**Hand-over after the visit: spray painting arm**

The customer is a robot maker that sells through paint-equipment dealers. It wants a six-axis spray painting arm on its own floor stand, for job coaters who now spray hanging parts by hand. It expects 300 a year. This is a middle-priced product: dealers compare prices, but a breakdown stops a paint line.

**Work**
- Payload 6 kg, its centre up to 100 mm beyond the tool face and 50 mm off that face's axis.
- Reach 1,500 mm from the first axis to the wrist centre, to the nearest 10 mm.
- Parts hang from 0.6 to 1.6 m above the floor. The wrist must cover that height 1.2 m out, and 150° to each side.
- At least 130°/s on the three main axes and 200°/s at the wrist. Repeatability ±0.1 mm.

**Loads and safety**
- An emergency stop puts 180 N sideways on the tool flange.
- If the control fails at full speed, the three main axes must still be stopped, with nothing structural broken (ISO 10218-1).

**Fits**
- Tool face to ISO 9409-1-40-4-M6. Supply 220 V.
- The installers' floor template has four M12 anchors on a 720 mm square. The stand's foot must stay within 900 mm square.
- Arm and stand together at most 300 kg. The arm is lifted by one hook.
- Coaters want somewhere near the elbow to bolt their spray valves.

**Surroundings**
- Water-based paint, mist and splashes, outside explosive zones.
- Nothing may hang along the forearm, where it would touch wet parts.

**Service**
- The arm must know its pose after a power cut, even when the floor cable has been off.
- Dealers service it where it stands, with hand tools.

The maker is a machine builder. It cuts no gears, and at this volume it won't pay for hardened dies.

The designer's answer:

## What a hanging part asks of the arm

The worst pose is the arm stretched level, with the payload's centre 218 mm beyond the wrist centre. The links are 655 mm from shoulder to elbow, then 650 mm forward and 160 mm up to the wrist, which is 669 mm direct. With the shoulder 175 mm ahead of the first axis, 175 + 655 + 669 = 1,499 mm.

The shoulder is 495 mm above the robot's foot. On the bare floor the wrist would reach only 905 mm out at 1.6 m height. A 480 mm stand lifts the shoulder to 975 mm. The reach is then 175 + √(1,324² − 625²) = 1,342 mm at the top of the work, and 1,339 mm at the bottom with the upper arm at its 85° limit.

## Where the weight goes

I estimate 20.5 kg for the upper arm, 15 for the elbow, 8 for the forearm and 3 for the wrist. J2 then holds (20.5 × 0.30 + 15 × 0.68 + 8 × 1.13 + 3 × 1.37 + 6 × 1.54) × 9.81 = 380 N m.

| Choice | Taken | Alternative | Why it loses |
|---|---|---|---|
| Shoulder | 175 mm ahead of J1 | On J1, links 175 mm longer | J2 needs about 430 N m; its reducer is rated 412 |
| J3 drive | In the elbow | At the shoulder, with a parallel rod | Takes 8 kg off the elbow, but J2 still needs 328 N m and so the same reducer; the rod adds joints to seal |
| Upper arm | Aluminium | Iron | About 19 kg more, so J2 again needs some 440 N m |
| Wrist cables | Through a hollow J4 | Outside the forearm | They would touch wet parts |

## Six drives, all bought

The maker cuts no gears. J1 to J3 use cycloidal reducers, whose own bearings carry the links. J4 to J6 use lighter strain wave units.

| Axis | Need, N m | Reducer rated / peak | Motor × ratio |
|---|---|---|---|
| J1 | 53 kg m² × (180 / 6 / 1.72) = 920, in an emergency stop | 412 / 1,029 | 4.77 × 121 = 577 |
| J2 | 380 | 412 / 1,029 | 577 |
| J3 | 114, arm level | 167 / 412 | 2.39 × 121 = 289 |
| J4 | 59 N × 0.224 m + wrist = 15 | 39 / 98 | 0.64 × 80 = 51 |
| J5 | 15 | 16 / 34 | 0.32 × 80 = 26 |
| J6 | 59 N × 0.05 m = 3 | 5.4 / 18 | 0.32 × 50 = 16 |

At 3,000 rpm these ratios give 149, 225 and 360°/s. In an emergency stop J4's bearing sees 137 N m sideways from the payload and some 113 from the wrist and forearm, with about 90 N m of weight across them. Together that is 266, just over its 258.

J4 and J5 have toothed belts. J4's belt moves its motor 59 mm off the axis and frees the bore. J5's puts its motor 141 mm behind the wrist, in the root of the fork. Both motors sit on slotted plates that slide ±2 mm for tension. Every motor has a brake and a multi-turn absolute encoder.

## Cables that never show on the forearm

In the base, the 22 mm harness lies in a rolling loop round the central column. It leaves the turret in a conduit, runs under the upper arm's cover, and enters the elbow by a second conduit.

Four leads, two of 6 mm and two of 4 mm, pass J4 in a sleeve of 20 mm bore. They twist with J4 inside the forearm. J6's two flat leads cross J5 in a spiral cassette. I estimate that it can wind through some 385°, where J5 turns 245°.

## Stopping a runaway arm

Bare metal stops would break castings, so J1 to J3 run into polyurethane. All energies and forces here are estimates.

- **J1:** a lug on the turret runs into the slot of a steel block on the base. At 0.5° past the range it meets a plate there and squeezes one buffer against a second plate: 178 J at 26 kN.
- **J2 and J3:** a steel post on the reducer's case runs in a groove of the arm's hub and meets a buffer 1.5° past each end. J2 takes 265 J at 22 kN, J3 55 J at 8 kN.

J2's stop puts 22 kN × 84 mm = 1.85 kN m into the turret. I allow 3 kN m of overturning at the stand, to include the links' inertia. J1's stop twists the stand with 26 kN × 194 mm = 5 kN m.

## Pieces made without dies

At 300 a year, sand casting suits the hollow links, and laser-cut plate suits the lids and the stand. Castings get 1.2° of draft, with 3 mm of stock on the large ones' machined faces and 2 mm on the small ones'.

| Pieces | Material | Process and shape |
|---|---|---|
| Base | Cast iron | Sand cast, milled; 18 mm floor, eleven ribs |
| Turret, upper arm, elbow housing | Aluminium A356 | Cored sand castings, milled; walls 8, 7 and 6 mm |
| Caps, arm cover, forearm tube, fork and covers | A356 | Cast, machined |
| Collar, wrist body and cap, J6 adapter | 6061-T6 | Turned or milled |
| Tool flange, J5 stub | Steel C45 | Turned |
| Stand | S235 | Laser-cut plate, sawn 300 mm box section, welded |
| Hood and elbow lids | 5052-H32 | Laser |
| Connector panel, battery lid, motor plates, plug mounts | S235 | Laser, mounts bent |
| Battery clamp | DX51D | Laser, bent |
| Stop blocks, strike plates | 42CrMo4 | Milled; plates laser cut |
| Stop buffers | TPU | Milled from plate; J1's sawn from bar |
| Cassette, cable sleeve, glide tray | Acetal | Turned or milled; tray laser cut |
| Gaskets, cell pads | NBR, foam | Cut from sheet |
| Zero plates, battery board | Stainless 304, FR4 | Laser; etched |

The upper arm is a closed box, because J1 twists it whenever the forearm swings sideways. Its outer cover is only a cable duct. The stand's top is faced after welding, since welding pulls it out of flat.

## Keeping mist out

Lids sit on 1 mm gaskets squeezed to 0.8. A V-ring wipes the drum's top under the turret. The cycloidal reducers have lip seals and O-rings, and J6 has O-rings too.

## Building it and keeping it running

1. Weld, face and anchor the stand.
2. Fit the J1 and J2 drives to the turret, join it to the base from below, and bolt the pair down.
3. Add the upper arm, then the elbow with its J3 and J4 drives.
4. Build the wrist in the fork, then join the fork to the forearm tube.
5. Plug in the harness, grease, close the covers, and bond the zero plates when each axis is mastered.

Dowels are pressed into the bare links and slip into the reducers' outputs, so no press loads a reducer's bearings.

Two lithium cells keep the encoders' turn counts, each through its own diode, so one can be changed at a time. They sit on a small lid of their own, and the connector panel stays on.

## Check against the brief

| Target | Verdict |
|---|---|
| Reach 1,500 mm, to the nearest 10 | Met: 1,497 mm level, as J2 stops 5° short of level |
| 6 kg, centre 100 mm out and 50 mm off | Not shown: 8% in hand at J2 and about 7% at J5 are less than my estimated weights can be wrong by; to be worked out again from true weights, with the new J4 unit, the hoses and the valves |
| 0.6 to 1.6 m high at 1.2 m out | Met: 1,339 mm or more |
| 150° each side | Met: 165° |
| 130 and 200°/s | Met: 148, and 222 or more |
| ±0.1 mm | To be tested |
| 180 N at the tool flange | Not shown at the flange itself: J5 sees 180 × 0.118 = 21 N m, 6 from the wrist and 3 from the payload's 50 mm offset, and with 15 of weight across them √(30² + 15²) = 33.5, peak 34; J4's bearing sees √(232² + 90²) = 249 of its 258. Both are too close on estimates, and wait for the larger J4 unit and the word of J5's supplier. Missed with the payload's centre 100 mm out, see below |
| Runaway stopped | Not shown: the energies leave out a motor that still drives, and most of J1's 5 kN m also tilts J2's bearing; both to be worked out before the crash test |
| Tool face, 220 V, anchors | Met: four M6 and a 6 mm pin hole on a 40 mm circle; 220 V motors; four 14 mm holes on a 720 mm square |
| Foot within 900 mm | Met: 820 mm |
| 300 kg | Met by estimate: 250 kg |
| One-hook lift | M12 eyebolt thread on the elbow; balance to be tested |
| Valves near the elbow | Met: four M6 threads on top |
| Mist and splashes | To be tested; J4's and J5's reducers have no seals in the model, and J6's has none round its turning output, so their suppliers must confirm them or I must add some |
| Clear forearm | Met for the cables; missed for the spray hoses, see below |
| Pose kept after a power cut | Met: the cells feed the encoders with the floor cable off |
| Service in place with hand tools | To be tested |
| Middle price | Not costed; needs quotes for the drives and castings |
| Few breakdowns | Life of reducers, belts and flexing leads to be worked out from the coaters' cycles |

Weak spots, of which I accept only the last two:

- With the payload's centre 100 mm out, the same 180 N takes J4's bearing just past its rating. The stop buttons cut the drives, so the controller can't soften this: J4 needs a larger hollow unit, whose weight must be worked out, with that of the hoses and valves, against J2's 8% in hand. J5 then sees 39 N m from the payload, 3 kg × 30 m/s² × 0.065 m = 6 from the wrist and at most 15 of weight, 60 in all. Its peak of 34 is for every start and stop; in a rare emergency stop a unit of this size takes about 70, which its supplier has to confirm.
- The paint and air hoses from the elbow's valves to the gun find no room beside the leads in J4's sleeve, and would hang along the forearm. The new J4 unit's bore must take them too, with an outlet in the fork; the coaters' hose sizes have to be asked for first.
- J4, J5 and J6 have no hard stops, so their ranges rest on the controller. If it fails, J4 could tear its leads and J5 could drive the tool flange into the fork; I have to ask the customer whether these two need stops.
- Buffers are renewed after a crash.
- The arm has no purge and must stay out of explosive zones.

I have yet to draw the new J4 unit and the way for the hoses, so the model below still lacks them. I won't release the arm without both.

design.py (build123d, millimetres) builds the pieces and their assembly, and ends with product, the parts list, where each made piece names the folder of its shop programs. Its other words: bodies: what moves as one, the first standing still; joins: how the copies of a body hold; joints: a tree, each at 0 in the pose drawn; couples: gears, screws, belts and cables; cables: drawn only; order: each copy with the way it comes from, and how far; show: about six seconds of the product at work; stands: false if it is held, hung or bolted down; mounted: what a wall, door or bench holds; carries: the load of its use; yearly: how many are made in a year; spec: the ratings, loads, sizes and flows of such a product; drives: what moves each axis; tools: tool points with their payload; unit: two parts of one bought reducer or screw. Part 1 of 5:

FILE: design.py
"""Six-axis painting arm, 1,500 mm reach and 6 kg payload, on its pedestal."""

import math
from functools import cache
from types import SimpleNamespace as Sizes

from build123d import *


def polar(radius, angle, about=(0, 0)):
    return about[0] + radius * math.cos(math.radians(angle)), about[1] + radius * math.sin(math.radians(angle))


def circle_of(pitch, count, first=0, about=(0, 0)):
    return [polar(pitch / 2, first + 360 * k / count, about) for k in range(count)]


def corners(x, y, about=(0, 0)):
    return [(about[0] + a * x, about[1] + b * y) for a, b in ((1, 1), (-1, 1), (-1, -1), (1, -1))]


def rim_screws(x, y, about=(0, 0)):
    """At the corners of a lid, and in the middle of each side."""
    return corners(x, y, about) + [(about[0] + a * x, about[1] + b * y) for a, b in ((1, 0), (0, 1), (-1, 0), (0, -1))]


# Axes. The arm reaches toward -x; its left side, with the motor caps, is -y
PEDESTAL_H = 480
J2_X, J2_Z = -175, 495  # from J1 and the foot's underside
UPPER_ARM = 655
ELBOW_RISE = 160
FOREARM = 650
FLANGE_DROP = 118
SWING, DROOP = 2, 2.5
J1_RANGE, J2_RANGE, J3_RANGE = (-165, 165), (-58, 85), (-85, 85)  # from straight ahead, from upright, and from square

# Shop standards
DRAFT = math.tan(math.radians(1.2))
STOCK, CAP_STOCK = 3, 2  # on the machined faces of the large castings, and of the small ones
LEAD_IN = 0.5
EDGE_BREAK = 0.3  # on the cut edges that a hand meets; small pieces are tumbled instead
PIN_PRESS, PIN_PLAY = 0.03, 0.03  # pins are pressed into holes reamed so much under size, and slip into holes so much over
IRON_PRESS = 0.015  # grey iron would crack round a tighter pin
GLAND_FACE, BOLT_SPOT = 56, 24
GASKET, GASKET_GAP = 1, 0.8  # free and squeezed
PIPE = 9.73  # G1/8
FINE_THREADS = (PIPE, 16, 20, 32)  # of the fittings
PITCH = {3: 0.5, 4: 0.7, 5: 0.8, 6: 1, 8: 1.25, PIPE: 0.907, 10: 1.5, 12: 1.75, 14: 2, 16: 1.5, 20: 1.5, 32: 1.5}
TAP_DRILL = {3: 2.5, 4: 3.3, 5: 4.2, 6: 5, 8: 6.8, PIPE: 8.8, 10: 8.5, 12: 10.2, 14: 12, 16: 14.5, 20: 18.5, 32: 30.5}
CLEAR = {3: 3.4, 4: 4.5, 5: 5.5, 6: 6.6, 8: 9, 10: 11, 12: 13.5, 14: 15.5, 16: 17.5}
HEAD = {3: 5.5, 4: 7, 5: 8.5, 6: 10, 8: 13, 10: 16, 12: 18, 14: 21}
WASHER = {10: (20, 10.5, 2), 12: (24, 13, 2.5), 14: (28, 15, 2.5)}  # ISO 7089
KEY = {3: 2.5, 4: 3, 5: 4, 6: 5, 8: 6, 10: 8, 12: 10, 14: 12}

# Servo motors with brake and absolute encoder: flange face at z = 0, shaft up, plugs on +x; the 100 W size has the outlets of flying leads there
MOTOR_1500 = Sizes(frame=100, flange=10, length=183, cap=64, cap_l=28, pilot=95, pilot_l=3, shaft=19, shaft_l=55, key=6, end=6,
                   screw=8, holes=circle_of(115, 4, 45), plug=(22, 22, 30), plug_at=135)
MOTOR_750 = Sizes(frame=80, flange=8, length=148, cap=60, cap_l=24, pilot=70, pilot_l=3, shaft=19, shaft_l=35, key=6, end=6,
                  screw=6, holes=circle_of(90, 4, 45), plug=(14, 16, 20), plug_at=105)
MOTOR_200 = Sizes(frame=60, flange=8, length=105, cap=52, cap_l=20, pilot=50, pilot_l=3, shaft=14, shaft_l=30, key=5, end=0,
                  screw=5, holes=circle_of(70, 4, 45), plug=(12, 12, 20), plug_at=70)
MOTOR_100 = Sizes(frame=40, flange=5, length=100, cap=38, cap_l=12, pilot=30, pilot_l=2.5, shaft=8, shaft_l=25, key=3, end=3,
                  screw=4, holes=circle_of(46, 2, 45), plug=(6, 8, 12), plug_at=80)

# Reducers: the flange seats on z = 0 with its h7 pilot in an H7 bore, the output looks up and is clocked by a dowel (across, standing out).
# The dowel is pressed into the link on the bench and slips into the output, so that no press bears on the reducer's bearings
PILOT_PLAY = 0.03
RV40 = Sizes(od=190, flange=24, body=160, back=26, front=158, front_z=41, out=135, out_z=50, centre=33, screw=8, pitch=175, dowel=(10, 10), dowel_at=[(-48.5, 0)],
             holes=circle_of(175, 16, 11.25), out_screw=14, out_depth=24, out_holes=circle_of(97, 6, 30), motor_z=-43, gear=32, gear_z=(-30, 33), seal=50)
RV20 = Sizes(od=145, flange=20, body=122, back=21, front=120, front_z=35, out=105, out_z=44, centre=31, screw=6, pitch=134, dowel=(8, 10), dowel_at=[(-34.5, 0)],
             holes=circle_of(134, 16, 11.25), out_screw=10, out_depth=18, out_holes=circle_of(69, 6, 30), motor_z=-37, gear=30, gear_z=(-28, 28), seal=42)
WAVE25 = Sizes(od=115, flange=9, body=90, back=27.5, front=90, front_z=18, out=76, out_z=21, centre=35.8, screw=4, dowel=(4, 4), dowel_at=[polar(28.5, 15)],
               holes=circle_of(102, 12), out_screw=4, out_depth=6, out_holes=circle_of(57, 12), bore=29, hub=42, hub_z=-33.5, hub_depth=4.5, hub_holes=circle_of(35.5, 6))
WAVE17 = Sizes(od=80, flange=8, body=62, back=8, front=62, front_z=16, out=50, out_z=21, centre=16, screw=3, dowel=(4, 4), dowel_at=[(-18, 0)],
               holes=circle_of(72, 8, 22.5), out_screw=4, out_depth=8, out_holes=circle_of(36, 6, 30), shaft=10, key=3)
WAVE14 = Sizes(od=72, flange=7, body=38, back=3, front=56, front_z=26, out=45, out_z=30, centre=14, screw=3, dowel=(3, 4), dowel_at=[(-17, 0)],
               holes=circle_of(64, 8, 22.5), out_screw=3, out_depth=7, out_holes=circle_of(34, 8, 22.5), motor_z=-26, gear=13, gear_z=(-16, 10))
CYCLOIDAL = (RV40, RV20)  # their dowels are diamond pins, relieved toward the pilot; those of the strain wave units are plain, h8
SEAL_CORD, SEAL_GROOVE, SEAL_Z = 2.5, (2, 3.4), -8  # O-ring on a cycloidal reducer's pilot
J6_CORD, J6_GROOVE, J6_CASE_SEAL, J6_FACE_SEAL = 2, (1.5, 2.7), 45, 16  # O-rings behind the J6 reducer's case and on its output
RING_BEARING = Sizes(bore=40, od=52, width=7)  # 6808
BEARING_BORE, JOURNAL = RING_BEARING.od - 0.03, RING_BEARING.bore - 0.02  # N7 round the ring that turns; g6 in the one that stands, and floats
# The hard stops take the arm at full speed, reach and load. Their buffers are polyurethane of 60 Shore D, and are renewed after a crash
# J1: a block, let into the connector box, holds one buffer between two strike plates. The turret's lug runs through the block's slot, meets a plate with its flank
# and drives it toward the other: 178 J in 18 mm, at 26 kN
J1_STOP = Sizes(front=185, wall=204, knee=206, back=230, half=44, tail=22, corner=7, floor=239, roof=289, top=294, slot=(256.5, 279.5), relief=10, play=0.1, overrun=0.5)
J1_STOP_SCREWS, J1_STOP_SEAT, J1_STOP_SPOT, J1_STOP_BOSS = [(217, side * 15) for side in (-1, 1)], 281, 20, 220
J1_BUFFER, STRIKE, STRIKE_AT = (18, 32), (17, 49.5, 6), 194
# J2 and J3: a post, held by six of the reducer's case screws, runs in a groove of the arm's hub and meets a buffer (wide, high, long) at each end, which has the rest
# of the groove to bulge into. With the work of the arm's weight J2 takes 265 J in 29 mm, at 22 kN, and J3 55 J in 16 mm, at 8 kN
J2_STOP = Sizes(unit=RV40, at=270, swing=(-J2_RANGE[1], -J2_RANGE[0]), width=14, saddle=50, groove=(72, 96), depth=44, buffer=(18, 34, 80))
J3_STOP = Sizes(unit=RV20, at=90, swing=J3_RANGE, width=11, saddle=40, groove=(56.5, 73.5), depth=30, buffer=(12, 24, 50))
STOP_SEAT, STOP_PLAY, BOND = 10, 1, 0.1  # the block's foot, the play of its post in the groove, and a buffer's glue line
STOP_HALF, POST_HALF, SADDLE_HALF, OVERRUN = 62, 21, 16, 1.5  # degrees: half the foot, the post and the saddle for its two screws, and the way past the range
# Zero plates, on flats that are milled with the joint faces: each flat's distance from its axis, and its angle
ZERO_PLATE, ZERO_SEAT, ZERO_TICK = (20, 8, 1), 9, 0.3
J1_ZERO, J2_ZERO, J3_ZERO, J5_ZERO = (179.6, 165), (105.9, 189), (77.7, 203), (50.9, 180)
J4_ZERO, J6_ZERO = (63.1, 0), (28.2, 180)
BELT = Sizes(pitch=3, width=9, back=0.8, land=0.38, tooth=1.15, face=10.3, cheek=1.2, hub=7.5)  # HTD 3M
PULLEY_L = BELT.hub + BELT.face + 2 * BELT.cheek
J4_TEETH, J5_TEETH = (64, 40, 92), (32, 20, 120)  # wheel, pinion, belt


def belt_centres(teeth):
    big, small = (n * BELT.pitch / (2 * math.pi) for n in teeth[:2])
    span = teeth[2] * BELT.pitch / 2
    for _ in range(20):
        lean = math.asin((big - small) / span)
        span = (teeth[2] * BELT.pitch - big * (math.pi + 2 * lean) - small * (math.pi - 2 * lean)) / (2 * math.cos(lean))
    return span


# Pedestal
FLOOR_PLATE, PLATE_R, PLATE_T, TOP_T = 820, 4, 12, 11  # the top plate is faced after welding
ANCHORS = corners(360, 360)
COLUMN, COLUMN_WALL, COLUMN_R = 300, 8, 16
COLUMN_SEAM = (3, 0.25)  # the box section comes with its seam dressed; it is turned to the front
COLUMN_H = PEDESTAL_H - PLATE_T - TOP_T
GUSSET, GUSSET_NOSE = 100, 6
VENT, TOP_VENTS = 60, [(-20, 0), (20, 0)]  # two tie rods through these vents hold the welded pedestal on the mill's table
ISLAND_R = 32  # is left unfaced round their nuts, inside the base's column

# Base: z = 0 under the foot
FOOT, FOOT_T, FOOT_R, FOOT_PARTING = 410, 16, 35, 12
FOOT_SEAT, FOOT_SPOT = 14, 34
RELIEF_W, RELIEF_H = 115, 4
FOOT_BOLTS = corners(178, 132)
FOOT_PINS, DOWEL = corners(138, 178), 10
LOCATOR = Sizes(play=0.01, head=10, nose=2.5, land={8: 1.6, 10: 2.5}, shank=6, shank_l=9)  # DIN 6321, g6; the foot has one round pin and one diamond
DRUM_R, DRUM_H, BASE_WALL = 188, 256, 8
DRUM_MOUTH, MOUTH_DEPTH = 332, 9  # labyrinth
BASE_FLOOR, BASE_RIBS, BASE_RIB, BASE_RIB_TOP = 18, range(30, 360, 30), 10, 48  # ribs tie the column to the drum
TRAY, TRAY_T, TRAY_SCREWS = (328, 180), 3, [polar(100, a) for a in (120, 210, 300)]  # the harness rolls on it
BOX_X, BOX_Y, BOX_Z, BOX_BLEND = 305, 110, 245, 90
PANEL_Z = 128
WINDOW, PANEL, PANEL_T = (164, 176), (204, 216), 5
PANEL_SCREWS = rim_screws(92, 98)
POST_R, POST_BORE, POST_TOP, POST_DECK = 82, 72, 213, 188  # the column under the J1 reducer
BOSS_X, DRAIN_Z, HARNESS_Z = 86, 197, 68  # bosses on that column, reached through the panel's window
EARTH_X, EARTH_AT, EARTH_BOSS = 270, (-12, 56), 22  # a boss in the connector box, faced and left bare
EARTH_WASHER = (10, 5.3, 0.6)  # DIN 6798 A
DRAIN_D, DRAIN_TUBE, DRAIN_AT = TAP_DRILL[PIPE], 8, (50, -72)  # J1's old grease is piped to a plug on the panel
DRAIN_ELBOW, BULKHEAD = Sizes(axis=15, reach=23.5, body=15), Sizes(thread=16, head=10, length=26)
J1_SEAT, J1_FACE = 258, 206
J1_OUT = J1_SEAT - RV40.out_z
SOCKET_AT = (-55, -42)  # on the panel
SOCKET, SOCKET_T, SOCKET_CUT, SOCKET_SCREWS = (43, 113, 29), 5, (35, 82), corners(16, 51.5, SOCKET_AT)  # size 16 B
HOOD_L = 76
# The cells and their board are on a lid of their own; with it off, a hand reaches the back of the socket and the grease tube
BATTERY_LID, BATTERY_WAY, BATTERY_AT, BATTERY_SCREWS = (114, 142), (92, 120), (28, 19), (51.5, 65.5)
CELL_D, CELL_L, CELL_AT = 26, 50, (0, 28)  # on that lid
CLAMP_T, CLAMP_W, CLAMP_SPAN, CLAMP_TAB = 1.5, 44, 38, (16, 16)
CELL_PAD, CELL_GAP = (14, 10, 3), 2  # foam, free and squeezed
CLAMP_SCREWS = [(CELL_AT[0] + side * CLAMP_SPAN, CELL_AT[1]) for side in (-1, 1)]
BOARD, BOARD_T, BOARD_AT, BOARD_LIFT = (60, 40), 1.6, (CELL_AT[0], -37), 8
BOARD_HOLES, BOARD_PLUGS = corners(25, 15), [(-CELL_D / 2, -11), (CELL_D / 2, -11), (0, 11)]  # the two cells, and the way out

# Turret: in the base's frame
DISC_R, DISC_TOP, DECK = 180, 299, (290, 298)
LIP, LIP_Z = (316, 330), 250
V_RING, V_GROOVE = (6.5, 8), 350  # width and fitted height: the seal sits on that lip, in a groove, and wipes the drum's top
LUG_X, LUG_Y, LUG_TOP = -200, 22, 278
SIDE = 103
NECK_R, BACK_R, BACK_KNEE = (160, 222), (176, 209), 352
NECK_BLEND, NECK_BLEND_H = (10, 16), 24  # into the disc, in front and at the sides
SLOPE, SLOPE_Z = 20, 499  # the hood's face, at x = 0
HATCH, HATCH_LID, HATCH_X, LID_T = (212, 160), (242, 196), 48, 4
HOOD_FACE = (-122, 190)
HATCH_SCREWS = corners(100, 89) + corners(33, 89) + corners(113.5, 30)
TURRET_WALL = 8
SHOULDER_R, SHOULDER_LEFT, JOINT_Y = 108, -107, 99
J2_SEAT = 56
RIB_X, RIB_Y, RIB_TOP = (-33, -7), 155, 400
PAD_AT, PAD, PAD_H = (82, 380), (78, 42), 6
PAD_HOLES = corners(25.5, 9, PAD_AT)
TURRET_GLAND = (26, 348)
JUNCTION_X, JUNCTION_HOLE, JUNCTION, GRIP_L = 132, 36, (44, 70, 44), 16
JUNCTION_SCREWS = [(JUNCTION_X, side * 43) for side in (-1, 1)]
LOOP_R, HANGER_AT, HANGER_Z, HANGER_L = 135, 45, 262, 40  # the harness's rolling loop, and the clip that carries its upper leg
GREASE_40, GREASE_20, NIPPLE = 68, 53, 6  # grease nipples, from the axis
BACK_FACE_40, BACK_FACE_20 = 150, 116  # the motors' seats

# Caps: about their own axis
DROP_ANGLE, DROP_AT, DROP_R, DROP_BLEND = -60, 113, 45, 60
SHOULDER_CAP = Sizes(r=SHOULDER_R, side=53, cone=39, taper=36, wall=5, screw=6, seat=10, scallop=7,
                     holes=[polar(99, 180), polar(99, 60), polar(148, DROP_ANGLE)])
ELBOW_R, ELBOW_LEFT = 80, -104
ELBOW_CAP = Sizes(r=ELBOW_R - 1, side=34, cone=11, taper=7, wall=4, screw=5, seat=14, scallop=6, holes=circle_of(144, 3, 60))

# Upper arm: origin on J2
ARM_IN, ARM_FACE, ARM_CHAMFER, ARM_OUT = 100, 105, (16, 22), 160
ARM_FLANK_R, ARM_WALL, ARM_WEB = 2800, 7, 8  # walls
HUB_SEAT, HUB_TOP = 106, 126
HUB_RINGS, RING_BACK = (ARM_OUT + STOCK, 137), 10  # each hub is solid so high round its stop's groove, and so far into the box
HUB_POCKETS, ARM_WINDOWS, ARM_WINDOW = (65, 50), (150, 330, 510), 40  # round the output screws, and for the prints of the box's core
COVER_Y = ARM_OUT + GASKET_GAP
COVER_SKIRT, COVER_SHOULDER, COVER_INSET, COVER_TOP, COVER_WALL, COVER_SEAT = 164, 186, 42, 214, 5, 165
RIDGE, RIDGE_BLEND, COVER_BOSS = 34, 30, (78, 64)
PORTS, PORT, PORT_LEAN = (78, 528), (34, 70), 30  # where the conduits enter the cover
PORT_FLANGE, PORT_HOLES = (62, 92), corners(25, 34)  # the screws stand beside the conduit
PORT_SCREWS = [(x, z + along) for z in PORTS for x, along in PORT_HOLES]
CONDUIT_D, HARNESS_D, MAIN_HARNESS_D = 34, 16, 22
BIG_LEADS, J3_LEADS, SMALL_LEADS = (12, 6), (8, 5), (6, 4)  # power and encoder: of J1 and J2, of J3, and of J4 to J6
FLAT_LEAD = (1.6, 10)  # the flying leads of J5 and J6: flexing ribbon of six FEP cores side by side, 600 V, which are parted toward both ends
P_CLIP_W, P_CLIP_T, P_CLIP_LINER, P_CLIP_BEND = 12, 0.8, 1.5, 1.5
P_CLIP_LEGS = 2 * P_CLIP_T + 0.2
ARM_CLIP = Sizes(d=HARNESS_D, screw=14.5, run=7, arc=294)  # P-clips
BASE_CLIP = Sizes(d=MAIN_HARNESS_D, screw=18.5, run=8.4, arc=301)  # with long legs, so that screw and driver pass its loop
WRIST_CLIP = Sizes(d=12, screw=13.5, run=5.9, arc=289)  # for the four wrist leads
# At each end of those leads a bent plate holds their clip, and in its wall their four sockets. From the wall's outer face, the foot runs along +x
MOUNT = Sizes(t=2.5, half=29, high=25.5, row=18, clip=47, window=(10.2, 8.2), sockets=((-7, 7), (-21, 21)))  # power and encoder, each of J5 and J6
MOUNT_BEND, MOUNT_CLIP_SCREW = 2 * MOUNT.t, (MOUNT.clip, WRIST_CLIP.screw)
SIX_WAY = Sizes(body=(10, 8), wall=1, back=-10, floor=-3, mouth=7, end=15, barb=0.6, key=2)  # socket and plug of 3 mm pitch, from the wall's outer face
ARM_CLIPS, ARM_EARTH = [(-ARM_CLIP.screw, 235), (-ARM_CLIP.screw, 425)], (-20, 300)
ARM_BOSSES = [*ARM_CLIPS, ARM_EARTH]
HANGER_SCREW = polar(LOOP_R - BASE_CLIP.screw, HANGER_AT)
ACCESS_PLUG = Sizes(thread=20, length=6, head=24, head_t=3)  # over each hub's grease outlet, for a drain pipe

# Elbow: origin on J3
CHEST_X, CHEST_Y, CHEST_Z = (-108, 106), 70, (90, 230)
CHEST_NOSE, ELBOW_WALL = 64, 6  # wall
THROAT_Y, THROAT_LOW, THROAT_BLEND = 54, 48, 8
J3_SEAT = 62
TOP_PADS, TOP_PAD, TOP_PAD_Z = (-55, 85), (22, 84), 241
TOP_HOLES = [(x, y) for x in TOP_PADS for y in (-28, 28)]
# Thread for an M12 eyebolt. With the upper arm upright and the forearm level, the robot hangs level from it
LIFTING_EYE, LIFTING_DEPTH = (TOP_PADS[1], 14), 21
ELBOW_GLAND = (-5, ELBOW_RISE)
LEDGE_X, LEDGE_SPOT, DRIVE_T = -54, 30, 6
J4_MOTOR_Z = ELBOW_RISE - belt_centres(J4_TEETH)
LEDGE_SCREWS = corners(44, 14, (0, 128))  # outside the belt and the motor
BACK_SCREWS = [(side * y, z) for y, z in ((61, 219), (63, 174), (63, 128), (45, 60)) for side in (-1, 1)] + [(0, 221), (0, 56)]
WHEEL_T, WHEEL_PILOT = 10, 2.5  # the J4 wheel, on the reducer's input
SLEEVE, SLEEVE_END = (25, 20), -45
CIRCLIP = Sizes(t=1.2, groove=23.9, slot=1.3, lug=4.4, back=3, hole=2, wide=4, gap=4.2)  # DIN 471, 25 x 1.2
WEB_X, WEB_T, WEB_SCREWS = 56, 14, [(-38, 186), (-14, 186)]  # a web just inside the back cover carries the plug bracket

# Forearm: origin at the wrist centre
J4_SEAT = FOREARM + CHEST_X[0]
COLLAR = Sizes(r=(62, 64), front=500, back=J4_SEAT - 1, room=118, spigot=88, spigot_l=5, seat=508)
TUBE = Sizes(front=222, r=(47, 49), wall=4.5, flange_r=61, flange_t=11, socket=82, socket_l=36, screw_x=248)
TUBE_SCREWS, CROSS_SCREWS = circle_of(111, 16, 11.25), 12
CHEEK_R, CHEEK_Z, CHEEK_IN, CHEEK_WEB, CHEEK_OUT, CHEEK_END = 52, 47, 38, 46, 70, 198
CHEEK_RIM, CROTCH, ROOT_R, ROOT_ROOM = 10, 88, 57, (96, 190)
FORK_BORE, FORK_POCKET = 68, 85
FORK_SCREWS = [(-46.5, 0)] + [(x, side * 41.5) for x in (90, 184) for side in (-1, 1)]
FORK_COVER = Sizes(rim=7, step=13, top=21, r=(42, 34), z=(34, 26), wall=4, seat=3.5, fade=(165, 192))
J5_MOTOR_X, J5_MOTOR_Y, J5_PLATE = belt_centres(J5_TEETH), -59, (64, 68, 4)
J5_PLATE_SCREWS = corners(22, 28.5)
PLUG_PLATE_Y, PLUG_WALL_X = 50, 100  # under the right cover, on the far end of the motor plate's ribs
STUB = Sizes(flange=78, flange_t=4, pilot=54, bore=28, holes=circle_of(66, 4, 45), sink=0.2)
# J6's leads lie as a spiral in a cassette on the stub. Its hub turns with the wrist and its cup stands with the fork; each grips them in a slit. They stay slack
# at both ends of J5's range, and the encoder lead, which lies outside, is the longer one, so that it never binds the power lead
LEAD_SLIT = 2 * FLAT_LEAD[0] - 0.2
LEAD_LAY = Sizes(turns=3, pitch=5.4, apart=2.3)  # with the flange down; the turns count from +x to the hub's slit
REEL = Sizes(tube=27.6, bore=22, barrel=32, flange=78, flange_t=2, play=0.3, slit=LEAD_SLIT, tongue=(20.6, 27.5, 6))  # the tongue's tip, root and inner edge
CUP = Sizes(r=42, room=39.5, depth=14, roof=2, half=35, end=56, slit=LEAD_SLIT, nose=1, leaves=-65, screws=[(49, 0), (45, 19)])
REEL_PIN, REEL_PIN_Y, REEL_PIN_DEPTH = (4, 45), 23, 9  # stands on the J6 adapter, and drives the hub by a slot in its tongue

# Wrist: origin at the wrist centre, flange down
WRIST_Y, WRIST_X, WRIST_TOP = 36, 38, 56
WRIST_CAP_T, WRIST_CAP_SEAT, WRIST_CAP_EDGE = 6, 2.5, 0.9
WRIST_FOOT, WRIST_LOW, J6_SEAT = 43, -62, -72
WRIST_POCKET, WRIST_POCKET_Y, WRIST_POCKET_R, WRIST_WAY = (58, 52), 1, 10.5, 14
WRIST_SCREWS, WRIST_CAP_SCREWS = corners(36, 29), corners(32.5, 29)
GAUGE_HOLE, GAUGE_DEPTH, GAUGE_Y, GAUGE_ANGLE = 5, 8, -23, 171  # beside the zero plate, for the mastering gauge
TIE, TIE_HEAD, TIE_AT = (2.5, 1), (5, 3.6, 4.7), 70  # round the J6 motor and its leads
TOOL = Sizes(od=60, rim=12, spigot=50, recess=25, recess_l=6, pilot_l=2, holes=circle_of(40, 4, 45), pin=(20, 0), seat=9)  # ISO 9409-1-40-4-M6


UP, DOWN = (0, 0, 1), (0, 0, -1)


# Planes that holes start from; each looks out of the metal
def top(z):
    return Plane.XY.offset(z)


def under(z):
    return Plane((0, 0, z), (1, 0, 0), (0, 0, -1))


def left(y, x=0, z=0):
    return Plane((x, y, z), (1, 0, 0), (0, -1, 0))


def right(y, x=0, z=0):
    return Plane((x, y, z), (1, 0, 0), (0, 1, 0))


def rear(x, z=0):
    return Plane((x, 0, z), (0, 1, 0), (1, 0, 0))


def front(x, z=0):
    return Plane((x, 0, z), (0, 1, 0), (-1, 0, 0))


def flipped(points):
    """Points of a side view, as a plane that looks to the right has them."""
    return [(x, -z) for x, z in points]


HOOD = Plane((HATCH_X, 0, SLOPE_Z - HATCH_X * math.tan(math.radians(SLOPE))), (math.cos(math.radians(SLOPE)), 0, -math.sin(math.radians(SLOPE))),
             (math.sin(math.radians(SLOPE)), 0, math.cos(math.radians(SLOPE))))


def zero_seats(radius, angle, face, opposite):
    """On the two faces of a joint, planes whose origin is the edge of the zero plate's flat."""
    return [Plane(plane.location * Rot(0, 0, turn) * Pos(radius, 0)) for plane, turn in ((face, angle), (opposite, -angle))]


BASE_ZERO, DISC_ZERO = zero_seats(*J1_ZERO, top(DRUM_H), under(J1_SEAT))
HUB2_ZERO, SHOULDER_ZERO = zero_seats(*J2_ZERO, left(ARM_IN), right(JOINT_Y, J2_X, J2_Z))
HUB3_ZERO, ELBOW_ZERO = zero_seats(*J3_ZERO, left(ARM_IN, 0, UPPER_ARM), right(JOINT_Y))
COLLAR_ZERO, NOSE_ZERO = zero_seats(*J4_ZERO, top(COLLAR.back), front(CHEST_X[0], ELBOW_RISE))
WRIST_ZERO, FORK_ZERO = zero_seats(*J5_ZERO, left(-WRIST_Y), right(-CHEEK_IN))
FLANGE_ZERO = zero_seats(*J6_ZERO, top(0), under(-TOOL.pilot_l))[1]


# Sketches and features that many pieces share
def shape(points, plane=Plane.XY):
    """A polygon; a third number rounds that corner."""
    with BuildSketch() as sketch:
        Polygon(*[p[:2] for p in points], align=None)
        for x, y, radius in (p for p in points if len(p) > 2):
            fillet(sketch.vertices().sort_by_distance((x, y, 0))[0], radius)
    face = sketch.sketch.face()
    return plane * (face if face.normal_at().Z > 0 else -face)


def oblong(plane, width, height, radius, at=(0, 0)):
    return shape([(*p, radius) if radius else p for p in corners(width / 2, height / 2, at)], plane)


def disc(plane, radius, at=(0, 0)):
    return plane * Pos(*at) * Face(Wire.make_circle(radius))


def spin(plane, profile, mode=Mode.ADD, at=((0, 0),)):
    """Revolves (radius, height) points about the plane's normal, at each place."""
    body = Solid.revolve(shape(profile, Plane.XZ), 360, Axis.Z)
    add([plane * Pos(*p) * body for p in at], mode=mode)


def post(plane, radius, height, mode=Mode.ADD, at=((0, 0),), lean=DRAFT):
    """A round boss or pocket, with draft."""
    spin(plane, [(0, 0), (radius, 0), (radius - lean * abs(height), height), (0, height)], mode, at)


def bore(plane, diameter, depth, at=((0, 0),), lead=0, above=0):
    """A flat-bottomed hole or seat, with a lead-in if asked; above: cast metal that stands over the plane goes too."""
    r = diameter / 2
    mouth = [(r, -lead), (r + lead, 0), (0, 0)] if lead else [(r, above), (0, above)]
    spin(plane, [(0, -depth), (r, -depth), *mouth], Mode.SUBTRACT, at)


def tapped(plane, size, depth, at, through=False):
    """A thread of that depth; a blind one has three pitches of drilled hole and the drill's point below it."""
    r, core, drilled = size / 2, TAP_DRILL[size] / 2, depth + 3 * PITCH[size]
    floor = [(0, -depth), (r, -depth)] if through else [(0, -drilled - 0.36 * core), (core, -drilled), (core, -depth), (r, -depth)]
    spin(plane, [*floor, (r, 0), (0, 0)], Mode.SUBTRACT, at)


def trim(plane, width, height=None, at=(0, 0), depth=12):
    """Machines a face: takes off the stock that stands over the plane."""
    extrude(oblong(plane, width, height or width, 0, at), depth, mode=Mode.SUBTRACT)


def groove(plane, inside, outside, depth):
    """A ring groove in a face, between two diameters."""
    spin(plane, [(inside / 2, 0), (inside / 2, -depth), (outside / 2, -depth), (outside / 2, 0)], Mode.SUBTRACT)


def dowel_seat(unit, press):
    """The reamed hole in a link that its reducer's dowel is pressed into."""
    return (LOCATOR.shank if unit in CYCLOIDAL else unit.dowel[0]) - press


def dowel_hole(plane, unit, depth, press=PIN_PRESS):
    bore(plane, dowel_seat(unit, press), depth, unit.dowel_at)


def zero_outline(seat):
    return oblong(seat, 40, ZERO_PLATE[0] + 16, 7, (20, 0))


def zero_flat(seat):
    extrude(zero_outline(seat.offset(0.5)), -ZERO_SEAT - 0.5, mode=Mode.SUBTRACT)


def sector(inner, outer, start, end):
    low, high = ([polar(r, a) for a in (start, (start + end) / 2, end)] for r in (inner, outer))
    return Face(Wire([Edge.make_three_point_arc(*high), Edge.make_line(high[2], low[2]), Edge.make_three_point_arc(*low[::-1]), Edge.make_line(low[0], high[0])]))


def ruled(sections, mode=Mode.ADD):
    add(Solid.make_loft([s.outer_wire() for s in sections], ruled=True), mode=mode)


def hull(plane, r1, r2, to):
    """The outline round a circle at the origin and one at another place."""
    way, lean = math.degrees(math.atan2(to[1], to[0])), math.degrees(math.acos((r1 - r2) / math.hypot(*to)))
    a, b, c, d = polar(r1, way - lean), polar(r2, way - lean, to), polar(r2, way + lean, to), polar(r1, way + lean)
    return plane * Face(Wire([Edge.make_line(a, b), Edge.make_three_point_arc(b, polar(r2, way, to), c), Edge.make_line(c, d),
                              Edge.make_three_point_arc(d, polar(r1, way + 180), a)]))


def drop_outline(plane, less=0, barrel=SHOULDER_R):
    """The shoulder's round, blended into the drop for the motor's plugs."""
    tip, big, small = polar(DROP_AT, DROP_ANGLE), barrel + DROP_BLEND, DROP_R + DROP_BLEND
    lean = math.degrees(math.acos((big**2 + DROP_AT**2 - small**2) / (2 * big * DROP_AT)))
    sides = []
    for angle in (DROP_ANGLE - lean, DROP_ANGLE + lean):
        centre = Vector(polar(big, angle))
        ways = [-centre.normalized(), (Vector(tip) - centre).normalized()]
        sides.append([centre + v.normalized() * (DROP_BLEND + less) for v in (ways[0], ways[0] + ways[1], ways[1])])
    a, b = sides
    return plane * Face(Wire([Edge.make_three_point_arc(*a), Edge.make_three_point_arc(a[2], polar(DROP_R - less, DROP_ANGLE, tip), b[2]), Edge.make_three_point_arc(*b[::-1]),
                              Edge.make_three_point_arc(b[0], polar(less - barrel, DROP_ANGLE), a[0])]))


def keyhole(plane, radius, half, end, corner):
    """A circle with a band that runs along x to its round-cornered end."""
    x, inner = math.sqrt(radius**2 - half**2), (end - corner, half - corner)
    bend = [(end - corner, half), polar(corner, 45, inner), (end, half - corner)]
    low = flipped(bend)
    return plane * Face(Wire([Edge.make_three_point_arc((x, half), (-radius, 0), (x, -half)), Edge.make_line((x, -half), low[0]), Edge.make_three_point_arc(*low),
                              Edge.make_line(low[2], bend[2]), Edge.make_three_point_arc(*bend[::-1]), Edge.make_line(bend[0], (x, half))]))


# Pedestal
def make_floor_plate():
    with BuildPart() as plate:
        extrude(oblong(top(0), FLOOR_PLATE, FLOOR_PLATE, PLATE_R), PLATE_T)
        bore(top(PLATE_T), 14, PLATE_T, ANCHORS)
        bore(top(PLATE_T), VENT, PLATE_T)
    return plate.part


def make_column():
    with BuildPart() as column:
        with BuildSketch():
            RectangleRounded(COLUMN, COLUMN, COLUMN_R)
            RectangleRounded(COLUMN - 2 * COLUMN_WALL, COLUMN - 2 * COLUMN_WALL, COLUMN_R - COLUMN_WALL, mode=Mode.SUBTRACT)
            with Locations((-COLUMN / 2, 0)):
                Rectangle(2 * COLUMN_SEAM[1], COLUMN_SEAM[0], mode=Mode.SUBTRACT)
        extrude(amount=COLUMN_H)
    return column.part


def make_gusset():
    with BuildPart() as gusset:  # the heel is snipped to clear the column's weld
        extrude(shape([(10, 0), (GUSSET, 0), (GUSSET, GUSSET_NOSE), (GUSSET_NOSE, GUSSET), (0, GUSSET), (0, 10)]), PLATE_T)
    return gusset.part


def make_top_plate():
    with BuildPart() as plate:
        extrude(oblong(top(0), FOOT, FOOT, PLATE_R), TOP_T)
        post(top(0), ISLAND_R, PLATE_T, lean=0)
        bore(top(PLATE_T), CLEAR[8], PLATE_T, TOP_VENTS)
        bore(top(TOP_T), CLEAR[16], TOP_T, FOOT_BOLTS)
        bore(top(TOP_T), LOCATOR.shank - PIN_PRESS, TOP_T, FOOT_PINS[::2])
    return plate.part


# Base
def box_outline(z, less, end):
    """The connector box, blended into the drum; both lean in with the draft."""
    less += DRAFT * (z - FOOT_PARTING)
    r, half, blend, corner = DRUM_R - 0.5 - less, BOX_Y + 2 - less, BOX_BLEND + less, 6
    lean = math.degrees(math.asin((half + blend) / (r + blend)))
    centre = polar(r + blend, lean)
    side = [polar(r - 9, lean), polar(r, lean), polar(blend, 225 + lean / 2, centre), (centre[0], half), (end - corner, half), polar(corner, 45, (end - corner, half - corner)), (end, half - corner)]
    flank = lambda p: [Edge.make_line(*p[:2]), Edge.make_three_point_arc(*p[1:4]), Edge.make_line(*p[3:5]), Edge.make_three_point_arc(*p[4:])]
    other = flipped(side)
    return top(z) * Face(Wire([*flank(other), Edge.make_line(other[-1], side[-1]), *flank(side)[::-1], Edge.make_line(side[0], other[0])]))


def base_skin():
    high, lean = DRUM_H + STOCK, DRAFT * (FOOT_PARTING + STOCK)
    with BuildPart() as box:
        ruled([box_outline(z, 0, BOX_X + STOCK) for z in (FOOT_PARTING, BOX_Z)])
        fillet([e for e in box.edges().group_by(Axis.Z)[-1] if math.hypot(e.center().X, e.center().Y) > DRUM_R - 6], 5)
    with BuildPart() as skin:
        ruled([oblong(top(z), FOOT - 2 * less, FOOT - 2 * less, FOOT_R - less) for z, less in ((-STOCK, lean), (FOOT_PARTING, 0), (FOOT_T - 1.5, 0.7), (FOOT_T, 2.5))])
        for turn in (0, 90):  # the foot stands on four pads
            extrude(shape([(-RELIEF_W / 2 - 7, -STOCK), (RELIEF_W / 2 + 7, -STOCK), (RELIEF_W / 2 - 4, RELIEF_H), (4 - RELIEF_W / 2, RELIEF_H)],
                          Plane.XZ.rotated((0, 0, turn))), FOOT, both=True, mode=Mode.SUBTRACT)
        neck = DRUM_R - DRAFT * (high - FOOT_T)
        spin(top(0), [(0, FOOT_PARTING), (DRUM_R + 7, FOOT_PARTING), (DRUM_R + 7, FOOT_T - 1), (DRUM_R, FOOT_T + 2, 5), (neck, high - 9, 20), (neck - 3, high), (0, high)])
        add(box.part)
    return skin.part


def base_room():
    """The ring in which the harness rolls, the connector box and the hollow column."""
    wall, floor, high = DRUM_R - BASE_WALL, BASE_FLOOR, DRUM_H + STOCK
    with BuildPart() as room:
        spin(top(0), [(POST_R, floor, 6), (wall, floor, 6), (wall - DRAFT * 215, 232), (DRUM_MOUTH / 2 - STOCK, 242), (DRUM_MOUTH / 2 - STOCK, high),
                      (0, high), (0, POST_TOP + STOCK), (POST_R - DRAFT * POST_TOP, POST_TOP + STOCK)])
        ruled([box_outline(z, BASE_WALL + 0.5, BOX_X - 12) for z in (FOOT_PARTING + BASE_WALL + 1, BOX_Z - BASE_WALL - 1)])
        extrude(oblong(rear(BOX_X - 13, PANEL_Z), *WINDOW, 10), 13 + STOCK)
        s = J1_STOP  # the box's top is thick under the J1 stop, and has a boss for its screws
        extrude(oblong(top(BOX_Z), s.back - s.front + 28, 2 * s.half + 20, 10, ((s.front + s.back) / 2 - 6, 0)), s.floor - BOX_Z - BASE_WALL, mode=Mode.SUBTRACT)
        extrude(oblong(top(BOX_Z), 26, 56, 12, (J1_STOP_SCREWS[0][0], 0)), J1_STOP_BOSS - BOX_Z, mode=Mode.SUBTRACT)
        crown = EARTH_AT[1] + EARTH_BOSS / 2
        extrude(oblong(rear(EARTH_X + STOCK), EARTH_BOSS, crown - FOOT_PARTING, 10, (EARTH_AT[0], (crown + FOOT_PARTING) / 2)), -EARTH_BOSS, mode=Mode.SUBTRACT)
        for turn in BASE_RIBS:
            extrude(shape([(POST_R - 4, floor - 1), (wall + 3, floor - 1), (wall + 3, BASE_RIB_TOP), (POST_R - 4, BASE_RIB_TOP)], Plane.XZ.rotated((0, 0, turn))),
                    BASE_RIB / 2, both=True, mode=Mode.SUBTRACT)
        for z, radius in ((DRAIN_Z, 11), (HARNESS_Z + 9, 17)):
            post(rear(BOSS_X, z), radius, POST_BORE + 2 - BOSS_X, Mode.SUBTRACT, lean=-0.1)
        spin(top(0), [(0, -STOCK), (POST_BORE - 0.4, -STOCK), (POST_BORE, FOOT_PARTING), (POST_BORE - 1.3 * DRAFT * POST_DECK, POST_DECK - 2, 5), (0, POST_DECK - 2)])
    return room.part


BASE_CLIP_SCREW = (0, HARNESS_Z + BASE_CLIP.screw)


def make_base():
    with BuildPart() as base:
        add(base_skin())
        add(base_room(), mode=Mode.SUBTRACT)
        trim(under(0), FOOT + 10)
        bore(top(DRUM_H), 2 * DRUM_R - 6, 0, above=6)
        bore(top(DRUM_H), DRUM_MOUTH, MOUTH_DEPTH + 8)
        bore(top(POST_TOP), 2 * POST_R, 0, above=6)
        bore(top(POST_TOP), RV40.out, POST_TOP - J1_OUT, lead=LEAD_IN)
        bore(top(J1_OUT), CLEAR[14], 30, RV40.out_holes)
        dowel_hole(top(J1_OUT), RV40, 30, IRON_PRESS)
        bore(under(POST_DECK), BOLT_SPOT, 0, RV40.out_holes, above=6)
        bore(top(J1_OUT), DRAIN_D, J1_OUT - DRAIN_Z)  # J1's old grease leaves here
        spin(rear(0, DRAIN_Z), [(0, -7.5), (DRAIN_D / 2, -5), (DRAIN_D / 2, BOSS_X), (0, BOSS_X)], Mode.SUBTRACT)
        tapped(rear(BOSS_X, DRAIN_Z), PIPE, 10, [(0, 0)], through=True)
        tapped(rear(BOSS_X), 5, 10, [BASE_CLIP_SCREW])
        bore(rear(EARTH_X), BOLT_SPOT, 0, [EARTH_AT], above=STOCK + 1)
        tapped(rear(EARTH_X), 5, 12, [EARTH_AT])
        tapped(top(BASE_RIB_TOP), 4, 11, TRAY_SCREWS)
        zero_flat(BASE_ZERO)
        bore(top(FOOT_SEAT), FOOT_SPOT, 0, FOOT_BOLTS, above=6)
        bore(top(FOOT_T), CLEAR[16], FOOT_T, FOOT_BOLTS)
        bore(under(0), DOWEL, FOOT_T, FOOT_PINS, lead=LEAD_IN)
        extrude(j1_stop_outline(J1_STOP.play), BOX_Z + 1 - J1_STOP.floor, UP, mode=Mode.SUBTRACT)
        tapped(top(J1_STOP.floor), 12, J1_STOP.floor - J1_STOP_BOSS, J1_STOP_SCREWS, through=True)
        trim(rear(BOX_X, PANEL_Z), 2 * BOX_Y + 20, BOX_Z + 20)
        tapped(rear(BOX_X, PANEL_Z), 5, 12, PANEL_SCREWS, through=True)
    return base.part


STRIKE_LEAN = 180 - J1_RANGE[1] - J1_STOP.overrun
BUFFER_Z = (J1_SEAT + LUG_TOP) / 2


def flank(x, behind=0):
    """From the middle of the J1 stop to the lug's flank as it arrives, or to a face so far behind it."""
    lean = math.radians(STRIKE_LEAN)
    return (x * math.sin(lean) - LUG_Y - behind) / math.cos(lean)


def j1_stop_outline(play=0):
    s = J1_STOP
    half = [(s.front, s.half), (s.knee, s.half), (s.back, s.tail)]
    outline = shape([(*p, s.corner) for p in half + flipped(half)[::-1]], top(s.floor))
    return Face(outline.outer_wire().offset_2d(play)) if play else outline


def j1_stop_window():
    """A dovetail, open toward the turret."""
    s = J1_STOP
    half = [(x, flank(x, -s.play)) for x in (s.front - s.relief, s.wall)]
    return shape([(*p, s.relief / 2 + 0.1) for p in half + flipped(half)[::-1]], top(s.floor))


J1_STOP_RELIEFS = [(J1_STOP.wall - 0.8, side * (flank(J1_STOP.wall) - 0.6)) for side in (-1, 1)]


def make_j1_stop_block():
    s = J1_STOP
    with BuildPart() as block:
        extrude(j1_stop_outline(), s.top - s.floor, UP)
        chamfer(block.edges().group_by(Axis.Z)[0], LEAD_IN)
        extrude(j1_stop_window(), s.roof - s.floor, UP, mode=Mode.SUBTRACT)
        bore(under(s.floor), s.relief, s.roof - s.floor, J1_STOP_RELIEFS)
        extrude(oblong(front(s.wall, sum(s.slot) / 2), 3 * s.half, s.slot[1] - s.slot[0], 0), s.wall - s.front, mode=Mode.SUBTRACT)
        bore(top(s.top), J1_STOP_SPOT, s.top - J1_STOP_SEAT, J1_STOP_SCREWS)
        bore(top(s.top), CLEAR[12], s.top - s.floor, J1_STOP_SCREWS)
    return block.part


def make_j1_stop_buffer():
    half = [(x, flank(x, STRIKE[2])) for x in (J1_STOP.wall - J1_BUFFER[0], J1_STOP.wall)]
    with BuildPart() as buffer:  # a strike plate is bonded on each end
        extrude(shape(half + flipped(half)[::-1], top(BUFFER_Z)), J1_BUFFER[1] / 2, both=True)
    return buffer.part

def make_strike_plate():
    with BuildPart() as plate:
        extrude(oblong(top(0), *STRIKE[:2], 1), STRIKE[2])
    return plate.part


def flat_piece(outline, thickness, screw, screws, opening=None):
    """A lid, or the gasket under it."""
    with BuildPart() as piece:
        extrude(outline, thickness, (0, 0, 1))
        if opening:
            extrude(opening, thickness, (0, 0, 1), mode=Mode.SUBTRACT)
        bore(top(thickness), CLEAR[screw], thickness, screws)
    return piece.part


def make_glide_tray():
    return flat_piece(disc(top(0), TRAY[0] / 2), TRAY_T, 4, TRAY_SCREWS, disc(top(0), TRAY[1] / 2))


LID_HOLES, STANDOFFS = rim_screws(*BATTERY_SCREWS, BATTERY_AT), [(BOARD_AT[0] + x, BOARD_AT[1] + y) for x, y in BOARD_HOLES]


def make_connector_panel():
    with BuildPart() as panel:
        add(flat_piece(oblong(top(0), *PANEL, 6), PANEL_T, 5, PANEL_SCREWS, oblong(top(0), *SOCKET_CUT, 3, SOCKET_AT)))
        extrude(oblong(top(0), *BATTERY_WAY, 4, BATTERY_AT), PANEL_T, mode=Mode.SUBTRACT)
        tapped(top(PANEL_T), 4, PANEL_T, SOCKET_SCREWS + LID_HOLES, through=True)
        tapped(top(PANEL_T), BULKHEAD.thread, PANEL_T, [DRAIN_AT], through=True)
    return panel.part


def make_battery_lid():
    with BuildPart() as lid:
        add(flat_piece(oblong(top(0), *BATTERY_LID, 5), PANEL_T, 4, rim_screws(*BATTERY_SCREWS)))
        tapped(top(PANEL_T), 4, PANEL_T, CLAMP_SCREWS, through=True)
        tapped(top(PANEL_T), 3, PANEL_T, STANDOFFS, through=True)
    return lid.part


def make_battery_gasket():
    return flat_piece(oblong(top(0), *BATTERY_LID, 5), GASKET, 4, rim_screws(*BATTERY_SCREWS), oblong(top(0), *BATTERY_WAY, 4))


def make_panel_gasket():
    return flat_piece(oblong(top(0), *PANEL, 6), GASKET, 5, PANEL_SCREWS, oblong(top(0), *WINDOW, 10))


def make_battery_clamp():
    t, inner, high, end = CLAMP_T, CELL_D + 0.8, CELL_D + CELL_GAP, CLAMP_SPAN + 6
    half = [(end, 0), (end, t), (inner + t, t, t), (inner + t, high + t, 2 * t)]
    back = [(inner, high, t), (inner, 0, 2 * t)]
    other = lambda points: [(-p[0], *p[1:]) for p in points[::-1]]
    wide, deep, stop = *CLAMP_TAB, CELL_L / 2 + CELL_GAP
    with BuildPart() as clamp:  # a strap over the two cells, with a tab at each of their ends
        extrude(shape(half + other(half) + other(back) + back, Plane.XZ), CLAMP_W / 2, both=True)
        for side in (-1, 1):
            tab = [(0, high + t), (stop + t, high + t, 2 * t), (stop + t, high - deep), (stop, high - deep), (stop, high, t), (0, high)]
            extrude(shape([(side * p[0], *p[1:]) for p in tab], Plane.YZ), wide / 2, both=True)
        bore(top(t), CLEAR[4], t, [(-CLAMP_SPAN, 0), (CLAMP_SPAN, 0)])
    return clamp.part


def make_cell_pad():
    with BuildPart() as pad:  # self-adhesive; presses on the cells and keeps the clamp off them
        extrude(oblong(top(0), *CELL_PAD[:2], 1), CELL_PAD[2])
    return pad.part


def make_battery_board():
    with BuildPart() as board:
        extrude(oblong(top(0), *BOARD, 0), BOARD_T)
        bore(top(BOARD_T), 3.2, BOARD_T, BOARD_HOLES)
    return board.part


# Turret
def hood_body(less, edge):
    """Neck and motor hood: round about J1 in front and behind, flat at the sides, sloping on top."""
    low, over = DECK[less > 0] - 4 * (less == 0), HOOD.offset(STOCK - (15 if less else 0))
    with BuildPart() as body:
        for side, rim in ((-1, [(NECK_R[0], DISC_TOP), (NECK_R[1], J2_Z)]), (1, [(BACK_R[0], DISC_TOP), (BACK_R[1], BACK_KNEE, 30), (BACK_R[1], J2_Z)])):
            profile = [(0, low), (rim[0][0] - less, low), *[(r - less, *rest) for r, *rest in rim], (rim[-1][0] - less, 600), (0, 600)]
            revolve(shape(profile, Plane.XZ.rotated((0, 0, -90 * side))), Axis.Z, 180)
        extrude(shape([(-240, low), (240, low), (240, 600), (-100, 600), (-100, 540), (J2_X, J2_Z), (-240, J2_Z)], Plane.XZ), SIDE - less, both=True, mode=Mode.INTERSECT)
        split(bisect_by=over, keep=Keep.BOTTOM)
        sides = [e for e in body.edges() if abs(abs(e.center().Y) - SIDE + less) < 0.01 and e.center().Z > low + 0.01]
        fillet(sides, edge)
    return body.part


def neck_blend():
    foot, high = DISC_TOP - 1.5, DISC_TOP + NECK_BLEND_H
    cove = lambda start, end, radius: [(start + radius + 1, foot - 3), (start + radius + 1, foot), (start, foot, radius), (end, high)]
    side = cove(SIDE + 1.5, SIDE - 2, NECK_BLEND[1])
    with BuildPart() as blend:
        spin(top(0), [(0, foot - 3), *cove(NECK_R[0] + 1, NECK_R[0] + 3, NECK_BLEND[0]), (0, high)])
        extrude(shape([*side, *[(-y, *rest) for y, *rest in side[::-1]]], rear(0)), DISC_R, both=True, mode=Mode.INTERSECT)
    return blend.part


def turret_skin():
    axis, low = left(0, J2_X, J2_Z), LIP_Z - STOCK
    with BuildPart() as skin:
        spin(top(0), [(0, low), (DISC_R, low), (DISC_R, DISC_TOP - 1, 6), (0, DISC_TOP + 10)])
        add([hood_body(0, 9), neck_blend()])
        spin(axis, [(0, -JOINT_Y - STOCK), (SHOULDER_R - 0.2, -JOINT_Y - STOCK), (SHOULDER_R + 2.1, 0), (SHOULDER_R - 0.2, STOCK - SHOULDER_LEFT), (0, STOCK - SHOULDER_LEFT)])
        ruled([drop_outline(axis.offset(y), -out, SHOULDER_R - 1) for y, out in ((0, 2.3), (STOCK - SHOULDER_LEFT, 0))])
        for side in (-1, 1):  # side ribs, and the lug that meets the J1 stop
            ruled([oblong(left(side * y), RIB_X[1] - RIB_X[0] + 2 * out, RIB_TOP - DECK[0] + out, 4, (sum(RIB_X) / 2, (RIB_TOP + DECK[0] + out) / 2))
                   for y, out in ((SIDE - 2, 1.2), (RIB_Y - 2, 0), (RIB_Y, -2))])
            ruled([oblong(left(side * y), 34 - out, LUG_TOP - low - 2 * out, 2, (LUG_X + 17 + out / 2, (LUG_TOP + low) / 2)) for y, out in ((0, 0), (LUG_Y, 0.5))])
        ruled([oblong(left(-y), PAD[0] + out, PAD[1] + out, 4, PAD_AT) for y, out in ((SIDE - 1, 2), (SIDE + PAD_H, 0))])
        post(right(SIDE - 1), 26, 3 + STOCK, at=flipped([TURRET_GLAND]), lean=0.2)
    return skin.part


def turret_room():
    """The room for the J1 and J2 motors, and the pockets of their reducers."""
    axis, seat1, seat2 = right(0, J2_X, J2_Z), J1_SEAT - RV40.motor_z, J2_SEAT + RV40.motor_z
    pocket, pilot = RV40.body / 2 - STOCK, MOTOR_1500.pilot / 2 - STOCK
    with BuildPart() as room:
        add(hood_body(TURRET_WALL, 5))
        extrude(oblong(HOOD.offset(STOCK), *HATCH, 12), -22)
        spin(axis, [(0, SHOULDER_LEFT - STOCK), (SHOULDER_R - 9, SHOULDER_LEFT - STOCK), (SHOULDER_R - 7, seat2 - STOCK), (0, seat2 - STOCK)])
        post(left(SHOULDER_LEFT - STOCK, J2_X, J2_Z), 28, -24, at=[polar(DROP_AT - 7, DROP_ANGLE)], lean=0)
        spin(axis, [(0, seat2 - STOCK), (SHOULDER_R - 4, seat2 - STOCK, 5), (SHOULDER_R - 4, SIDE), (0, SIDE)], Mode.SUBTRACT)
        post(left(SHOULDER_LEFT - STOCK, J2_X, J2_Z), 9, -30, Mode.SUBTRACT, SHOULDER_CAP.holes, lean=0)
        post(top(DECK[0]), BACK_FACE_40 / 2 - 1, seat1 + STOCK - DECK[0], Mode.SUBTRACT, lean=0)
        spin(axis, [(0, seat2 - STOCK - 1), (pilot, seat2 - STOCK - 1), (pilot, J2_SEAT - RV40.back + 1), (pocket, J2_SEAT - RV40.back + 1), (pocket, J2_SEAT + STOCK),
                    (RV40.od / 2 - 2, J2_SEAT + STOCK), (RV40.od / 2 - 2, SIDE + 1), (0, SIDE + 1)])
        low, seat, floor = LIP_Z - STOCK, J1_SEAT - STOCK, J1_SEAT + RV40.back - 1
        spin(top(0), [(0, low), (LIP[0] / 2, low), (LIP[0] / 2, 271, 5), (DISC_R - 11, 277, 5), (DISC_R - 11, DECK[0], 5), (102, DECK[0], 5), (100, seat), (pocket, seat), (pocket, floor), (pilot, floor),
                      (pilot, seat1 + STOCK + 1), (0, seat1 + STOCK + 1)])
        for turn in (45, 135, 180, 225, 315):  # ribs under the deck
            extrude(shape([(98, J1_SEAT + 4), (172, J1_SEAT + 4), (172, DECK[0] + 1), (98, DECK[0] + 1)], Plane.XZ.rotated((0, 0, turn))), 4, both=True, mode=Mode.SUBTRACT)
        post(top(DECK[0] - 1), JUNCTION_HOLE / 2, 12, at=[(JUNCTION_X, 0)], lean=0)
        post(top(DECK[0] + 1), 8, HANGER_Z - STOCK - DECK[0] - 1, Mode.SUBTRACT, [HANGER_SCREW], lean=0)
    return room.part


def cycloidal_seat(plane, unit, motor, grease, back_face):
    """Seat, pilot and bolt ring of a cycloidal reducer, and its motor's seat behind."""
    floor, motor_face = plane.offset(-unit.back - 2), plane.offset(unit.motor_z)
    wall = -unit.motor_z - unit.back - 2
    bore(plane, unit.body, unit.back + 2, lead=1)
    bore(floor, motor.pilot, wall + 6)
    bore(motor_face, back_face, 8)
    tapped(plane, unit.screw, 2 * unit.screw + 2, unit.holes)
    tapped(floor, motor.screw, wall, motor.holes, through=True)
    tapped(floor, NIPPLE, wall, [(0, grease)], through=True)


def make_turret():
    with BuildPart() as turret:
        add(turret_skin())
        add(turret_room(), mode=Mode.SUBTRACT)
        trim(under(LIP_Z), 440)
        spin(under(J1_SEAT), [(LIP[1] / 2, 0), (220, 0), (220, 12), (LIP[1] / 2, 12)], Mode.SUBTRACT)
        bore(under(J1_SEAT), J1_FACE, 0, above=6)
        groove(under(J1_SEAT), LIP[1], V_GROOVE, V_RING[1] - (J1_SEAT - DRUM_H))
        bore(under(HANGER_Z), 18, 0, flipped([HANGER_SCREW]), above=STOCK)
        tapped(under(HANGER_Z), 5, 16, flipped([HANGER_SCREW]))
        cycloidal_seat(under(J1_SEAT), RV40, MOTOR_1500, GREASE_40, BACK_FACE_40)
        tapped(under(DECK[0]), 5, DECK[1] - DECK[0], JUNCTION_SCREWS, through=True)
        bore(right(JOINT_Y, J2_X, J2_Z), 2 * SHOULDER_R + 8, 0, above=8)
        bore(right(JOINT_Y, J2_X, J2_Z), RV40.od + 2, JOINT_Y - J2_SEAT)
        cycloidal_seat(right(J2_SEAT, J2_X, J2_Z), RV40, MOTOR_1500, GREASE_40, BACK_FACE_40)
        bore(right(SIDE + 2), GLAND_FACE, 0, flipped([TURRET_GLAND]), above=6)
        tapped(right(SIDE + 2), 32, TURRET_WALL + 3, flipped([TURRET_GLAND]), through=True)
        trim(left(SHOULDER_LEFT, J2_X, J2_Z), 230, 280, (0, -20))
        tapped(left(SHOULDER_LEFT, J2_X, J2_Z), 6, 14, SHOULDER_CAP.holes)
        tapped(left(-SIDE - PAD_H), 6, 8, PAD_HOLES)
        trim(HOOD, HOOD_FACE[1] - HOOD_FACE[0], 2 * SIDE + 10, (sum(HOOD_FACE) / 2, 0), 6)
        tapped(HOOD, 5, 16, HATCH_SCREWS, through=True)
        zero_flat(DISC_ZERO)
        zero_flat(SHOULDER_ZERO)
    return turret.part


def make_hood_cover():
    return flat_piece(oblong(top(0), *HATCH_LID, 14), LID_T, 5, HATCH_SCREWS)


def make_hood_gasket():
    return flat_piece(oblong(top(0), *HATCH_LID, 14), GASKET, 5, HATCH_SCREWS, oblong(top(0), *HATCH, 12))


def stop_outline(stop):
    return sector((stop.unit.pitch - stop.width) / 2, (stop.unit.pitch + stop.width) / 2, -STOP_HALF, STOP_HALF)


def head_outline(stop, half=POST_HALF, more=0):
    """The post's head fills the groove, so that it meets the whole face of a buffer as that bulges."""
    return sector(stop.groove[0] + STOP_PLAY - more, (stop.unit.pitch + stop.width) / 2 + more, -half, half)


def post_heights(stop):
    """From the reducer's flange to the underside of the head, which stands over the reducer's front, and to its top."""
    flange = HUB_SEAT - stop.unit.out_z + stop.unit.flange
    return JOINT_Y - flange, ARM_IN + stop.depth - STOP_PLAY - flange


def stop_screws(stop):
    return stop.unit.holes[1:3] + stop.unit.holes[-3:-1]


def post_screws(stop):
    return [stop.unit.holes[0], stop.unit.holes[-1]]


def stop_block(stop):
    neck, high = post_heights(stop)
    with BuildPart() as block:  # about the reducer's axis, z = 0 on its flange
        extrude(head_outline(stop), high, UP)
        post(top(0), (stop.unit.pitch - stop.width) / 2, neck, Mode.SUBTRACT, lean=0)
        extrude(stop_outline(stop), STOP_SEAT, UP)
        extrude(top(stop.saddle) * head_outline(stop, SADDLE_HALF, 1), high, UP, mode=Mode.SUBTRACT)
        bore(top(high), CLEAR[stop.unit.screw], high, stop_screws(stop) + post_screws(stop))
    return block.part


def make_j2_stop_block():
    return stop_block(J2_STOP)


def make_j3_stop_block():
    return stop_block(J3_STOP)


def buffer_faces(stop):
    """The angles at which the post meets the two buffers."""
    return [stop.at + end + side * (POST_HALF + OVERRUN) for end, side in zip(stop.swing, (-1, 1))]


def groove_between(stop, start, end, less=0):
    """The groove, with a buffer's bed beyond each of the two angles."""
    middle, wide = sum(stop.groove) / 2, stop.groove[1] - stop.groove[0]
    bed = math.degrees((stop.buffer[2] - wide / 2) / middle)
    with BuildSketch() as slot:
        SlotArc(Edge.make_three_point_arc(*[polar(middle, a) for a in (start - bed, (start + end) / 2, end + bed)]), wide - 2 * less)
    return slot.sketch.face()


def stop_groove(stop):
    return groove_between(stop, *buffer_faces(stop))


def stop_buffer(stop):
    wide, high, _ = stop.buffer
    with BuildPart() as buffer:  # lies on the groove's floor and against its outer wall; only its round heel is bonded
        extrude(groove_between(stop, 0, 0, BOND), high, UP)
        extrude(sector(stop.groove[1] - BOND - wide, stop.groove[1] + 1, 0, 90), high, UP, mode=Mode.INTERSECT)
    return buffer.part


def make_j2_stop_buffer():
    return stop_buffer(J2_STOP)


def make_j3_stop_buffer():
    return stop_buffer(J3_STOP)


def make_zero_plate():
    with BuildPart() as plate:  # bonded when the axis is mastered, with its tick in line with its partner's
        extrude(oblong(top(0), *ZERO_PLATE[:2], 0.5), ZERO_PLATE[2])
        extrude(oblong(top(ZERO_PLATE[2]), ZERO_TICK / 2, ZERO_PLATE[1], 0), -ZERO_TICK, mode=Mode.SUBTRACT)
    return plate.part
